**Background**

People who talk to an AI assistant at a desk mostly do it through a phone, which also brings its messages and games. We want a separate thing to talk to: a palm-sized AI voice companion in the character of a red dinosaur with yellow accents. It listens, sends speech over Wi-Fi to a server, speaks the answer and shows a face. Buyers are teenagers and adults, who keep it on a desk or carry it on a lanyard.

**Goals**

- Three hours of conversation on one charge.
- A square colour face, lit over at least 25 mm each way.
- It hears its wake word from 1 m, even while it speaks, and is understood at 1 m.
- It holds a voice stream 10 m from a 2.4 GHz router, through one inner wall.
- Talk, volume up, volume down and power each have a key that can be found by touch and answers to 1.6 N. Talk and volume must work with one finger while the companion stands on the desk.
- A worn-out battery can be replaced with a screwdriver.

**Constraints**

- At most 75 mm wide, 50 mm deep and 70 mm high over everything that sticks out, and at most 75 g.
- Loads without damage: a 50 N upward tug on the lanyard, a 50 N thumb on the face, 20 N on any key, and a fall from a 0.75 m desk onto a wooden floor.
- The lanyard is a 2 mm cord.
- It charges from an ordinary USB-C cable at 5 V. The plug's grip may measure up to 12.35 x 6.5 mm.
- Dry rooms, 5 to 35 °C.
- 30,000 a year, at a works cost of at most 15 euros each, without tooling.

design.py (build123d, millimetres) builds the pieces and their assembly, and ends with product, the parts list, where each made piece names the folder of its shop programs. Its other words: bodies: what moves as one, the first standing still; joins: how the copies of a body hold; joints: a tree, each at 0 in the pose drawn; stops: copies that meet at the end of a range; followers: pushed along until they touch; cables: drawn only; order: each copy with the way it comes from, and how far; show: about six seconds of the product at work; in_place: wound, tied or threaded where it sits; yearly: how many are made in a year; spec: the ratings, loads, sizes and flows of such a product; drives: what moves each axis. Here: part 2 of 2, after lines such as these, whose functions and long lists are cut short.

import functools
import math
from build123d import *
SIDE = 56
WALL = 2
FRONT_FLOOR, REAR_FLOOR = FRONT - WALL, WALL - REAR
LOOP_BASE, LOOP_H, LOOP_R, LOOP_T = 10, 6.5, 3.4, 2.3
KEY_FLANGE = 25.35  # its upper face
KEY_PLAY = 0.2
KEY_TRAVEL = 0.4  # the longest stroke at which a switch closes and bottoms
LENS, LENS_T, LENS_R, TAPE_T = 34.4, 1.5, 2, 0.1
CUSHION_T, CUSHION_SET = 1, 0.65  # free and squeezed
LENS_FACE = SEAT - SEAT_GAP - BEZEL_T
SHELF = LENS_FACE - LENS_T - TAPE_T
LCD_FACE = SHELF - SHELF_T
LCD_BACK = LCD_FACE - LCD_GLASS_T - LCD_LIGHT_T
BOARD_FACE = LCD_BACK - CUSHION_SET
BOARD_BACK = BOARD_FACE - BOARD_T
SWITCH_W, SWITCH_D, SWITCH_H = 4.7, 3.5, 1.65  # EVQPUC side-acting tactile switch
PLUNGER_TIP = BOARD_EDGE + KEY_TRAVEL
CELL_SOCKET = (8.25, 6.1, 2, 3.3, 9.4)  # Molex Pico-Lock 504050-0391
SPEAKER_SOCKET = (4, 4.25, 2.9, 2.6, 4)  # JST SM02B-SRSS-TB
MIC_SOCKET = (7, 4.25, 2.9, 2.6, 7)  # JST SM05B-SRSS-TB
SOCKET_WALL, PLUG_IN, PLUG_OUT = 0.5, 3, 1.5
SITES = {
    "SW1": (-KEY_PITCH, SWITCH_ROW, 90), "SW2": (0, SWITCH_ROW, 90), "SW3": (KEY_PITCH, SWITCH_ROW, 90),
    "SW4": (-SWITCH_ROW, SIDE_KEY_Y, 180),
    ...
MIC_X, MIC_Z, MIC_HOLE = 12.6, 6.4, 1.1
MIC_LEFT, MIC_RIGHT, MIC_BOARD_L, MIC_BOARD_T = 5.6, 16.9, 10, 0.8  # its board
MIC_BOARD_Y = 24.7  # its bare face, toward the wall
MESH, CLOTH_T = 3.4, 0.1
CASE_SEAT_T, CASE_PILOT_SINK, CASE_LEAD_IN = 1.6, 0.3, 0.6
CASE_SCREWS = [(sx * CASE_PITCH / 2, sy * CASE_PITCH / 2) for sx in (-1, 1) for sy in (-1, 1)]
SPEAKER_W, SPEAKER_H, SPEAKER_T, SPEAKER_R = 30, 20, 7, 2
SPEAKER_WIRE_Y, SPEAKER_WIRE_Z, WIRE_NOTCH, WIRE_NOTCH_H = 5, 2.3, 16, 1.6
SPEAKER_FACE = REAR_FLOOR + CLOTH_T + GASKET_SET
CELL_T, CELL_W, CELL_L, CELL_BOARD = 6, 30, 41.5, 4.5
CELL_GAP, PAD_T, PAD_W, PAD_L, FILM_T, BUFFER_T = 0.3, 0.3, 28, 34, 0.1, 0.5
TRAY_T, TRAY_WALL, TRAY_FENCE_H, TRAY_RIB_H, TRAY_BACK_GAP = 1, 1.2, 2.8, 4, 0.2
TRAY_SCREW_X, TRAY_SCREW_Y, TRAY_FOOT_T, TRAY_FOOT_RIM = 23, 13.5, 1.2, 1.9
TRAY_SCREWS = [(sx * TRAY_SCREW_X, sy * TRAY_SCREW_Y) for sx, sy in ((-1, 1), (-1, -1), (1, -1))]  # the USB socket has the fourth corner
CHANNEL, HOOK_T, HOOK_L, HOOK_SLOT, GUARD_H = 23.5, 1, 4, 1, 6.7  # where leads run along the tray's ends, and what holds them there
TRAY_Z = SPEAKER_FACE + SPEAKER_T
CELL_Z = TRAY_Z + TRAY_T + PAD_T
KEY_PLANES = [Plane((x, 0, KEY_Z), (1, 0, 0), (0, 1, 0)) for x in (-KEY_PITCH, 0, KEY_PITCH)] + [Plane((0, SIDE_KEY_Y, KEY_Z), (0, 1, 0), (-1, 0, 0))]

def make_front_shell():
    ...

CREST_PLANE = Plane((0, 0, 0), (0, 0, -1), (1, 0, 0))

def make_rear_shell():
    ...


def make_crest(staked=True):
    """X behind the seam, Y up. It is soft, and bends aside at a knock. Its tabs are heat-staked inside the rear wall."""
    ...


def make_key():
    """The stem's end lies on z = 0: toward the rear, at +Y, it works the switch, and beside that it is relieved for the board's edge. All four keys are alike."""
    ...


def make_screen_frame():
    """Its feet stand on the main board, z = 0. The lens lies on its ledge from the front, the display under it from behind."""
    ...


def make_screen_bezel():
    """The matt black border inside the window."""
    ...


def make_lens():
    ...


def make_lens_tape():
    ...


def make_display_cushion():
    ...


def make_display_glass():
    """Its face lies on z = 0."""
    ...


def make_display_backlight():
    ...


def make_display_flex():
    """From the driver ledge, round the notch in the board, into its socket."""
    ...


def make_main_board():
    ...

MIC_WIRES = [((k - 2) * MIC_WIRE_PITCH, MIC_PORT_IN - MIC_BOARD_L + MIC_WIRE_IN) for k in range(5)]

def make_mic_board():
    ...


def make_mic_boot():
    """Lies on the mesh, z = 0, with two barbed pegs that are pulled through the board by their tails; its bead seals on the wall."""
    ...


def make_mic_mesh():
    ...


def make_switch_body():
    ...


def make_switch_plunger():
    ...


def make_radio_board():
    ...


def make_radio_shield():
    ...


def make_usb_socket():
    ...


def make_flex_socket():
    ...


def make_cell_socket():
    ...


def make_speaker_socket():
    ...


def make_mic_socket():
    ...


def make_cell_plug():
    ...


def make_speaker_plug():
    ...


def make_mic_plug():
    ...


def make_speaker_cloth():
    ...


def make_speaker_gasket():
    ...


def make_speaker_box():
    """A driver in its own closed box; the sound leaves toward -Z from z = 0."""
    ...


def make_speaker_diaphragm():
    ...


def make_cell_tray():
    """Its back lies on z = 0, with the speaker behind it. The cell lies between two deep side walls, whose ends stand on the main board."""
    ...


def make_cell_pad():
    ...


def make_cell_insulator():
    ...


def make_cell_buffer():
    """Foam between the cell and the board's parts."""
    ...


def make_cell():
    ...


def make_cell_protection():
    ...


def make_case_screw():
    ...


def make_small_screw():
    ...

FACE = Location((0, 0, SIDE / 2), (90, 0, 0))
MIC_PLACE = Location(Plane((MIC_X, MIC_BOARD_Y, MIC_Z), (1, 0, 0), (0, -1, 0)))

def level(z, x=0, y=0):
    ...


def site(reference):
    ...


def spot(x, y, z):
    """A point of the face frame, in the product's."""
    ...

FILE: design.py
if __name__ == "__main__":
    key, switch, plunger = make_key(), make_switch_body(), make_switch_plunger()
    case_screw, small_screw = make_case_screw(), make_small_screw()
    turned = Location((0, 0, 0), (0, 180, 0))
    assembly = Compound(children=[
        FACE * make_front_shell(),  # Front shell-1
        FACE * make_rear_shell(),  # Rear shell-1
        FACE * Location(CREST_PLANE) * make_crest(),  # Crest-1
        *[FACE * Location(plane.offset(PLUNGER_TIP)) * key for plane in KEY_PLANES],  # Key
        level(BOARD_FACE) * make_screen_frame(),  # Screen frame-1
        level(LENS_FACE) * make_screen_bezel(),  # Screen bezel-1
        level(LENS_FACE - LENS_T) * make_lens(),  # Lens-1
        level(SHELF) * make_lens_tape(),  # Lens tape-1
        level(LCD_FACE) * make_display_glass(),  # Display glass-1
        level(LCD_FACE) * make_display_backlight(),  # Display backlight-1
        level(LCD_FACE) * make_display_flex(),  # Display flex-1
        level(LCD_BACK - CUSHION_T) * make_display_cushion(),  # Display cushion-1
        level(BOARD_FACE) * turned * make_main_board(),  # Main board-1
        *[site(f"SW{k}") * switch for k in (1, 2, 3, 4)],  # Switch
        *[site(f"SW{k}") * plunger for k in (1, 2, 3, 4)],  # Switch plunger
        site("U1") * make_radio_board(),  # Radio module-1
        site("U1") * make_radio_shield(),  # Radio shield-1
        site("J1") * make_usb_socket(),  # USB socket-1
        site("J2") * make_cell_socket(),  # Cell socket-1
        site("J2") * make_cell_plug(),  # Cell plug-1
        site("J3") * make_speaker_socket(),  # Speaker socket-1
        site("J3") * make_speaker_plug(),  # Speaker plug-1
        site("J4") * make_mic_socket(),  # Microphone socket-1
        site("J4") * make_mic_plug(),  # Microphone plug-1
        site("J5") * make_flex_socket(),  # Flex socket-1
        FACE * MIC_PLACE * make_mic_board(),  # Microphone board-1
        FACE * MIC_PLACE * Location((0, 0, -CLOTH_T)) * make_mic_boot(),  # Microphone boot-1
        FACE * MIC_PLACE * turned * make_mic_mesh(),  # Microphone mesh-1
        level(REAR_FLOOR) * make_speaker_cloth(),  # Speaker cloth-1
        level(REAR_FLOOR + CLOTH_T) * make_speaker_gasket(),  # Speaker gasket-1
        level(SPEAKER_FACE) * make_speaker_box(),  # Speaker-1
        level(SPEAKER_FACE) * make_speaker_diaphragm(),  # Speaker diaphragm-1
        level(TRAY_Z) * make_cell_tray(),  # Cell tray-1
        *[level(BOARD_BACK - TRAY_FOOT_T, x, y) * turned * small_screw for x, y in TRAY_SCREWS],  # Tray screw
        level(TRAY_Z + TRAY_T, CELL_BOARD / 2) * make_cell_pad(),  # Cell pad-1
        level(CELL_Z) * make_cell(),  # Cell-1
        level(CELL_Z) * make_cell_protection(),  # Cell protection-1
        level(CELL_Z + CELL_T) * make_cell_insulator(),  # Cell insulator-1
        level(CELL_Z + CELL_T + FILM_T) * make_cell_buffer(),  # Cell buffer-1
        *[level(BOARD_BACK - CASE_SEAT_T, x, y) * turned * case_screw for x, y in CASE_SCREWS],  # Case screw
    ])


def made(folder, material, finish, **more):
    return {"folder": folder, "material": material, "finish": finish, **more}


def bought(name, material, finish, grams, **more):
    return {"bought": name, "material": material, "finish": finish, "grams": grams, **more}


def lead(d, colour, *way):
    """A wire through (point, direction) pairs of the face frame."""
    return {"d": d, "finish": f"{colour} plastic", "through": [["case", spot(*point), [dx, -dz, dy]] for point, (dx, dy, dz) in way]}


def plug_end(reference, size, across):
    """Where a wire leaves its plug, and which way."""
    x, y, way = SITES[reference]
    dx, dy, out = round(math.cos(math.radians(way))), round(math.sin(math.radians(way))), size[3] + PLUG_OUT
    return (x + dx * out + abs(dy) * across, y + dy * out + abs(dx) * across, BOARD_BACK - size[2] / 2), (dx, dy, 0)


RED, YELLOW = "#cc2a26 plastic", "#e8cf24 plastic"
DISPLAY = "IPS display 1.54 inch 240 x 240, ST7789, 3.3 V 0.15 W, 12-way flex"
SWITCH = "side-acting tactile switch EVQPUC 4.7 x 3.5, 1.6 N, 12 V 50 mA"
RADIO = "Wi-Fi module ESP32-S3-WROOM-1 N16R8, 3.3 V"
SPEAKER = "boxed loudspeaker 2030, 30 x 20 x 7, 8 ohm 2 W"
CELL = "lithium polymer pouch cell 603040, 3.7 V, 700 mAh, with protection board and 10k NTC thermistor"
KEYS = ["volume down", "talk", "volume up", "power"]
KEY_WAYS = [[0, 0, -1]] * 3 + [[1, 0, 0]]
BACK, AHEAD = [0, 1, 0], [0, -1, 0]
LEAD_R, LEAD_TURN = 2.5, 4.5  # the leads' bends; where the cell's turn in to their board
MIC_BIGHT_R = 2  # the microphone's leads lie in a bight, which pays out while its board is slid into the rails
MIC_LEAD_Y = MIC_BOARD_Y - MIC_BOARD_T - LEAD_R - 2 * MIC_BIGHT_R  # where they run back, between the tray and the boot's tails
CELL_MID = CELL_Z + CELL_T / 2

product = {
    "name": "AI voice companion, red dinosaur",
    "yearly": 30000,
    "pieces": {
        "Front shell": made("front_shell", "ABS", RED),
        "Rear shell": made("rear_shell", "ABS", RED),
        "Crest": made("crest", "TPU", YELLOW, set=True),  # 95 Shore A
        "Key": made("key", "ABS", YELLOW),
        "Screen frame": made("screen_frame", "ABS", "#2b2b2d plastic"),
        "Screen bezel": made("screen_bezel", "PC", "#2b2b2d plastic"),
        "Lens": made("lens", "PC", "#0c0e10 smoked plastic"),
        "Lens tape": made("lens_tape", "PET", "black plastic"),
        "Display cushion": made("display_cushion", "foam", "black foam"),
        "Main board": made("main_board", "FR4", "green"),
        "Microphone board": made("mic_board", "FR4", "green"),
        "Microphone boot": made("mic_boot", "silicone", "grey rubber"),  # 40 Shore A
        "Microphone mesh": made("mic_mesh", "fabric", "black fabric"),
        "Speaker cloth": made("speaker_cloth", "fabric", "black fabric"),
        "Speaker gasket": made("speaker_gasket", "foam", "black foam"),  # soft, 30 kPa when squeezed by a third
        "Cell tray": made("cell_tray", "ABS", "#2b2b2d plastic"),
        "Cell pad": made("cell_pad", "foam", "black foam"),
        "Cell insulator": made("cell_insulator", "PET", "clear"),
        "Cell buffer": made("cell_buffer", "foam", "black foam"),
        "Display glass": bought(DISPLAY, "glass", "#0a0a0c plastic", 2.4),
        "Display backlight": bought(DISPLAY, "PC", "white plastic", 1.6),
        "Display flex": bought(DISPLAY, "polyimide flex circuit", "#c8821e plastic", 0.1, flexible=True),
        "Switch": bought(SWITCH, "stainless steel", "stainless steel", 0.06),
        "Switch plunger": bought(SWITCH, "PA6", "black plastic", 0.01),
        "Radio module": bought(RADIO, "FR4", "black plastic", 1.2),
        "Radio shield": bought(RADIO, "nickel silver", "nickel", 1.3),
        "USB socket": bought("USB-C receptacle USB4105, 16 ways, 5 V 3 A", "stainless steel", "stainless steel", 0.7),
        "Flex socket": bought("FPC socket with latch, 0.5 pitch, 12 ways", "PA6", "#e6dcc3 plastic", 0.2),
        "Cell socket": bought("wire-to-board socket 1.5 pitch, 3 ways, 3 A", "PA6", "#e6dcc3 plastic", 0.15),
        "Cell plug": bought("crimp plug 1.5 pitch, 3 ways, 3 A", "PA6", "white plastic", 0.05),
        "Speaker socket": bought("wire-to-board socket 1.0 pitch, 2 ways, 1 A", "PA6", "#e6dcc3 plastic", 0.08),
        "Speaker plug": bought("crimp plug 1.0 pitch, 2 ways, 1 A", "PA6", "white plastic", 0.03),
        "Microphone socket": bought("wire-to-board socket 1.0 pitch, 5 ways, 1 A", "PA6", "#e6dcc3 plastic", 0.15),
        "Microphone plug": bought("crimp plug 1.0 pitch, 5 ways, 1 A", "PA6", "white plastic", 0.05),
        "Speaker": bought(SPEAKER, "ABS", "black plastic", 4.9),
        "Speaker diaphragm": bought(SPEAKER, "PET", "aluminium", 0.1),
        "Cell": bought(CELL, "foil pouch, lithium polymer", "silver foil", 14.4),
        "Cell protection": bought(CELL, "circuit board under polyimide tape", "yellow tape", 0.75),
        "Tray screw": {"bought": "TAPPING 1.7x6"},
        "Case screw": {"bought": "TAPPING 2x8"},
    },
    "bodies": {
        "case": ["Front shell-1"],
        **{f"{name} key": [f"Key-{k}"] for k, name in enumerate(KEYS, 1)},
        **{f"{name} plunger": [f"Switch plunger-{k}"] for k, name in enumerate(KEYS, 1)},
    },
    "joins": [
        ["Crest-1", "Rear shell-1", "stake"],
        ["Lens tape-1", "Screen frame-1", "glue"],
        ["Lens-1", "Lens tape-1", "glue"],
        ["Screen bezel-1", "Lens-1", "glue"],
        ["Display cushion-1", "Display backlight-1", "glue"],
        *[[part, "Main board-1", "solder"] for part in ["Switch-1", "Switch-2", "Switch-3", "Switch-4", "Radio module-1", "USB socket-1", "Flex socket-1", "Cell socket-1", "Speaker socket-1", "Microphone socket-1"]],
        *[[f"{name} plug-1", f"{name} socket-1", "press"] for name in ("Cell", "Speaker", "Microphone")],  # friction locks that unplug
        ["Microphone mesh-1", "Microphone board-1", "glue"],
        ["Microphone boot-1", "Microphone board-1", "snap"],
        ["Speaker cloth-1", "Rear shell-1", "glue"],
        ["Speaker gasket-1", "Speaker cloth-1", "glue"],
        ["Speaker-1", "Cell tray-1", "glue"],
        ["Cell pad-1", "Cell tray-1", "glue"],
        ["Cell-1", "Cell pad-1", "glue"],
        ["Cell protection-1", "Cell-1", "glue"],  # welded to the cell's tabs and taped by its maker
        ["Cell insulator-1", "Cell-1", "glue"],
        ["Cell buffer-1", "Cell insulator-1", "glue"],
    ],
    "joints": [
        *[{"name": name, "type": "slide", "on": "case", "moves": f"{name} key", "at": spot(*plane.offset(KEY_FLANGE + WALL / 2).origin), "axis": way, "range": [-KEY_PLAY, KEY_TRAVEL]}
          for name, plane, way in zip(KEYS, KEY_PLANES, KEY_WAYS)],
        *[{"name": f"{name} switch", "type": "slide", "on": "case", "moves": f"{name} plunger", "at": spot(*SITES[f"SW{k}"][:2], BOARD_BACK - SWITCH_H / 2), "axis": way, "range": [0, KEY_TRAVEL]}
          for k, (name, way) in enumerate(zip(KEYS, KEY_WAYS), 1)],
    ],
    # The steel dome in each switch pushes its plunger, and so the key, back out.
    "followers": [{"joint": f"{name} switch", "between": [f"Switch plunger-{k}", f"Key-{k}"], "toward": -1} for k, name in enumerate(KEYS, 1)],
    # Outward a key's flange meets the wall; inward it stops on the plunger as the switch bottoms. The board's edge lies further in, as a backstop.
    "stops": [stop for k, name in enumerate(KEYS, 1) for stop in (
        {"joint": name, "at": -KEY_PLAY, "between": [f"Key-{k}", "Front shell-1"]},
        {"joint": name, "at": KEY_TRAVEL, "between": [f"Key-{k}", f"Switch plunger-{k}"]},
        {"joint": f"{name} switch", "at": KEY_TRAVEL, "between": [f"Switch plunger-{k}", f"Switch-{k}"]})],
    "drives": [],
    # Rails:
    #   VBUS  5 V, 0.5 A     USB-C socket J1; power-path charger U2 caps all intake at 0.5 A, charges at up to 0.27 A
    #                        and lets the cell feed the peaks through Q1
    #   VBAT  3.7 V, 1.1 A   peak, 0.20 A budgeted mean; protected cell on J2 (3 A), behind the resettable fuse F1 (2 A) and Q1 (4 A),
    #                        0.39 ohm in all; the firmware switches off when the cell rests at 3.5 V
    #   VSYS  3.1 to 5.0 V   amplifier U4 (peak into 8 ohm: 0.6 A on USB, 0.45 A on the cell), converter U3, on/off controller U6, ESD guard U5
    #   +3V3  3.3 V, 0.6 A   peak; step-down converter U3 (2 A), switched by U6; 3.1 V at both peaks on a cell of 3.6 V
    # Loads and inputs:
    #   speaker, 8 ohm       amplifier U4, two leads to J3
    #   microphone board     I2S input of U1, five leads to J4
    #   display, backlight   SPI of U1 and Q2, 12-way flex to J5
    #   four keys            SW1 to SW3 on inputs of U1, SW4 on U6; held for 5 s, the power key cuts +3V3,
    #                        on the cell and on USB, whatever the firmware does
    "cables": [
        # All leads stay on the core: the cell's lie behind the tray's guard, the speaker's in its hook and under its floor.
        *[lead(0.8, colour, plug_end("J2", CELL_SOCKET, 1.5 * k),
               ((-CHANNEL, SITES["J2"][1] + 1.5 * k, BOARD_BACK - CELL_SOCKET[2] / 2 - LEAD_R), (0, 0, -1)),
               ((-CHANNEL, -HOOK_L / 2, CELL_MID + 1.2 * k), (0, 1, 0)),
               ((-CHANNEL, LEAD_TURN, CELL_MID + 1.2 * k), (0, 1, 0)),
               ((-CELL_L / 2, LEAD_TURN + LEAD_R, CELL_MID + 1.2 * k), (1, 0, 0)))
          for k, colour in enumerate(("black", "white", "red"), -1)],
        *[lead(0.8, colour, plug_end("J3", SPEAKER_SOCKET, across),
               *[((CHANNEL, SITES["J3"][1] + across, z), (0, 0, -1)) for z in (BOARD_BACK - SPEAKER_SOCKET[2] / 2 - LEAD_R, SPEAKER_FACE + SPEAKER_WIRE_Z + LEAD_R)],
               *[((x, y, SPEAKER_FACE + SPEAKER_WIRE_Z), way) for x, y, way in (
                   (CHANNEL - LEAD_R, SITES["J3"][1] + across, (-1, 0, 0)),
                   (SPEAKER_W / 2 + LEAD_R + 0.5 + across, SITES["J3"][1] + LEAD_R + 0.5, (0, 1, 0)),
                   (SPEAKER_W / 2 + LEAD_R + 0.5 + across, SPEAKER_WIRE_Y - LEAD_R - 0.5, (0, 1, 0)),
                   (SPEAKER_W / 2, SPEAKER_WIRE_Y + across, (-1, 0, 0)))])
          for colour, across in (("black", -0.5), ("red", 0.5))],
        *[lead(0.6, colour, plug_end("J4", MIC_SOCKET, k - 2),
               ((SITES["J4"][0] + k - 1, MIC_LEAD_Y, CELL_Z + CELL_T), (0.6, 0, -0.8)),
               ((MIC_X + x - 1, MIC_LEAD_Y, MIC_Z + y - LEAD_R), (0.6, 0, -0.8)),
               ((MIC_X + x, MIC_LEAD_Y + MIC_BIGHT_R, MIC_Z + y - LEAD_R - MIC_BIGHT_R), (0, 1, 0)),
               ((MIC_X + x, MIC_LEAD_Y + 2 * MIC_BIGHT_R, MIC_Z + y - LEAD_R), (0, 0, 1)),
               ((MIC_X + x, MIC_BOARD_Y - MIC_BOARD_T, MIC_Z + y), (0, 1, 0)))
          for k, (colour, (x, y)) in enumerate(zip(("yellow", "red", "white", "black", "green"), MIC_WIRES))],
    ],
    "order": [
        {"put": ["Front shell-1"]},
        {"put": ["Key-1", "Key-2", "Key-3"], "path": [[0, 0, -8], [0, 25, 0]]},
        {"put": ["Key-4"], "path": [[8, 0, 0], [0, 25, 0]]},
        {"group": "screen", "steps": [
            {"put": ["Screen frame-1"]},
            *[{"put": [copy], "from": AHEAD, "travel": 10} for copy in ("Lens tape-1", "Lens-1", "Screen bezel-1")],
            {"put": ["Display glass-1", "Display backlight-1"], "from": BACK, "travel": 10},
            {"put": ["Display cushion-1"], "from": BACK, "travel": 10}]},
        {"group": "board", "steps": [
            {"put": ["Main board-1"]},
            {"put": ["Radio module-1", "Radio shield-1"], "from": BACK, "travel": 10},
            *[{"put": [f"Switch-{k}", f"Switch plunger-{k}"], "from": BACK, "travel": 10} for k in (1, 2, 3, 4)],
            {"put": ["USB socket-1", "Flex socket-1", "Cell socket-1", "Speaker socket-1", "Microphone socket-1"], "from": BACK, "travel": 10}]},
        {"group": "microphone", "steps": [
            {"put": ["Microphone board-1"]},
            {"put": ["Microphone mesh-1"], "from": [0, 0, 1], "travel": 5},
            {"put": ["Microphone boot-1"], "from": [0, 0, 1], "travel": 8}]},
        {"group": "tray", "steps": [
            {"put": ["Cell tray-1"]},
            *[{"put": copies, "from": AHEAD, "travel": 20} for copies in (["Cell pad-1"], ["Cell-1", "Cell protection-1"], ["Cell insulator-1"], ["Cell buffer-1"])],
            {"put": ["Speaker-1", "Speaker diaphragm-1"], "from": BACK, "travel": 10}]},
        # The core lies face down on the bench, open on all sides; each plug hangs on its leads
        {"group": "core", "steps": [
            {"put": ["@screen"]},
            {"put": ["@board"], "from": BACK, "travel": 10},
            {"put": ["Display flex-1"], "in_place": "threaded"},  # it comes on the display; here it is folded round the board and latched
            {"put": ["Microphone plug-1"], "path": [[0, 0, 3.2], [0, 20, 0]]},
            {"put": ["@tray"], "from": BACK, "travel": 15},
            {"put": [f"Tray screw-{k}" for k in (1, 2, 3)], "from": BACK, "travel": 25},
            {"put": ["Speaker plug-1"], "from": [1, 0, 0], "travel": 10},
            {"put": ["Cell plug-1"], "from": [-1, 0, 0], "travel": 10}]},
        {"put": ["@core"], "from": BACK, "travel": 30},
        {"put": ["@microphone"], "from": BACK, "travel": 15},
        {"group": "back", "steps": [
            {"put": ["Rear shell-1"]},
            {"put": ["Crest-1"], "from": BACK, "travel": 15},
            *[{"put": [copy], "from": AHEAD, "travel": 25} for copy in ("Speaker cloth-1", "Speaker gasket-1")]]},
        {"put": ["@back"], "from": BACK, "travel": 30},
        {"put": [f"Case screw-{k}" for k in (1, 2, 3, 4)], "from": BACK, "travel": 35},
    ],
    "show": [
        {"move": {"power": KEY_TRAVEL}, "seconds": 0.6}, {"light": True, "seconds": 0.8}, {"move": {"power": 0}, "seconds": 0.4},
        *[step for name in ("talk", "volume up", "volume down") for step in ({"move": {name: KEY_TRAVEL}, "seconds": 0.7}, {"move": {name: 0}, "seconds": 0.7})],
    ],
    "spec": {
        "grams": 64, "volts": 3.7, "watts": 0.75, "run_hours": 3,
        "work": [{"drive": name, "by": "finger", "out": f"{name} switch", "travel": KEY_TRAVEL, "newtons": 1.6} for name in KEYS],
        "loads": [{"on": "Front shell-1", "newtons": 50, "way": [0, 0, 1], "at": spot(0, SIDE / 2 + LOOP_H - 1, LOOP_T / 2)},  # a tug on the lanyard
                  {"on": "Lens-1", "newtons": 50, "way": BACK, "at": spot(0, 0, LENS_FACE)},  # a thumb on the face
                  *[{"joint": name, "newtons": 20} for name in KEYS]],
    },
}
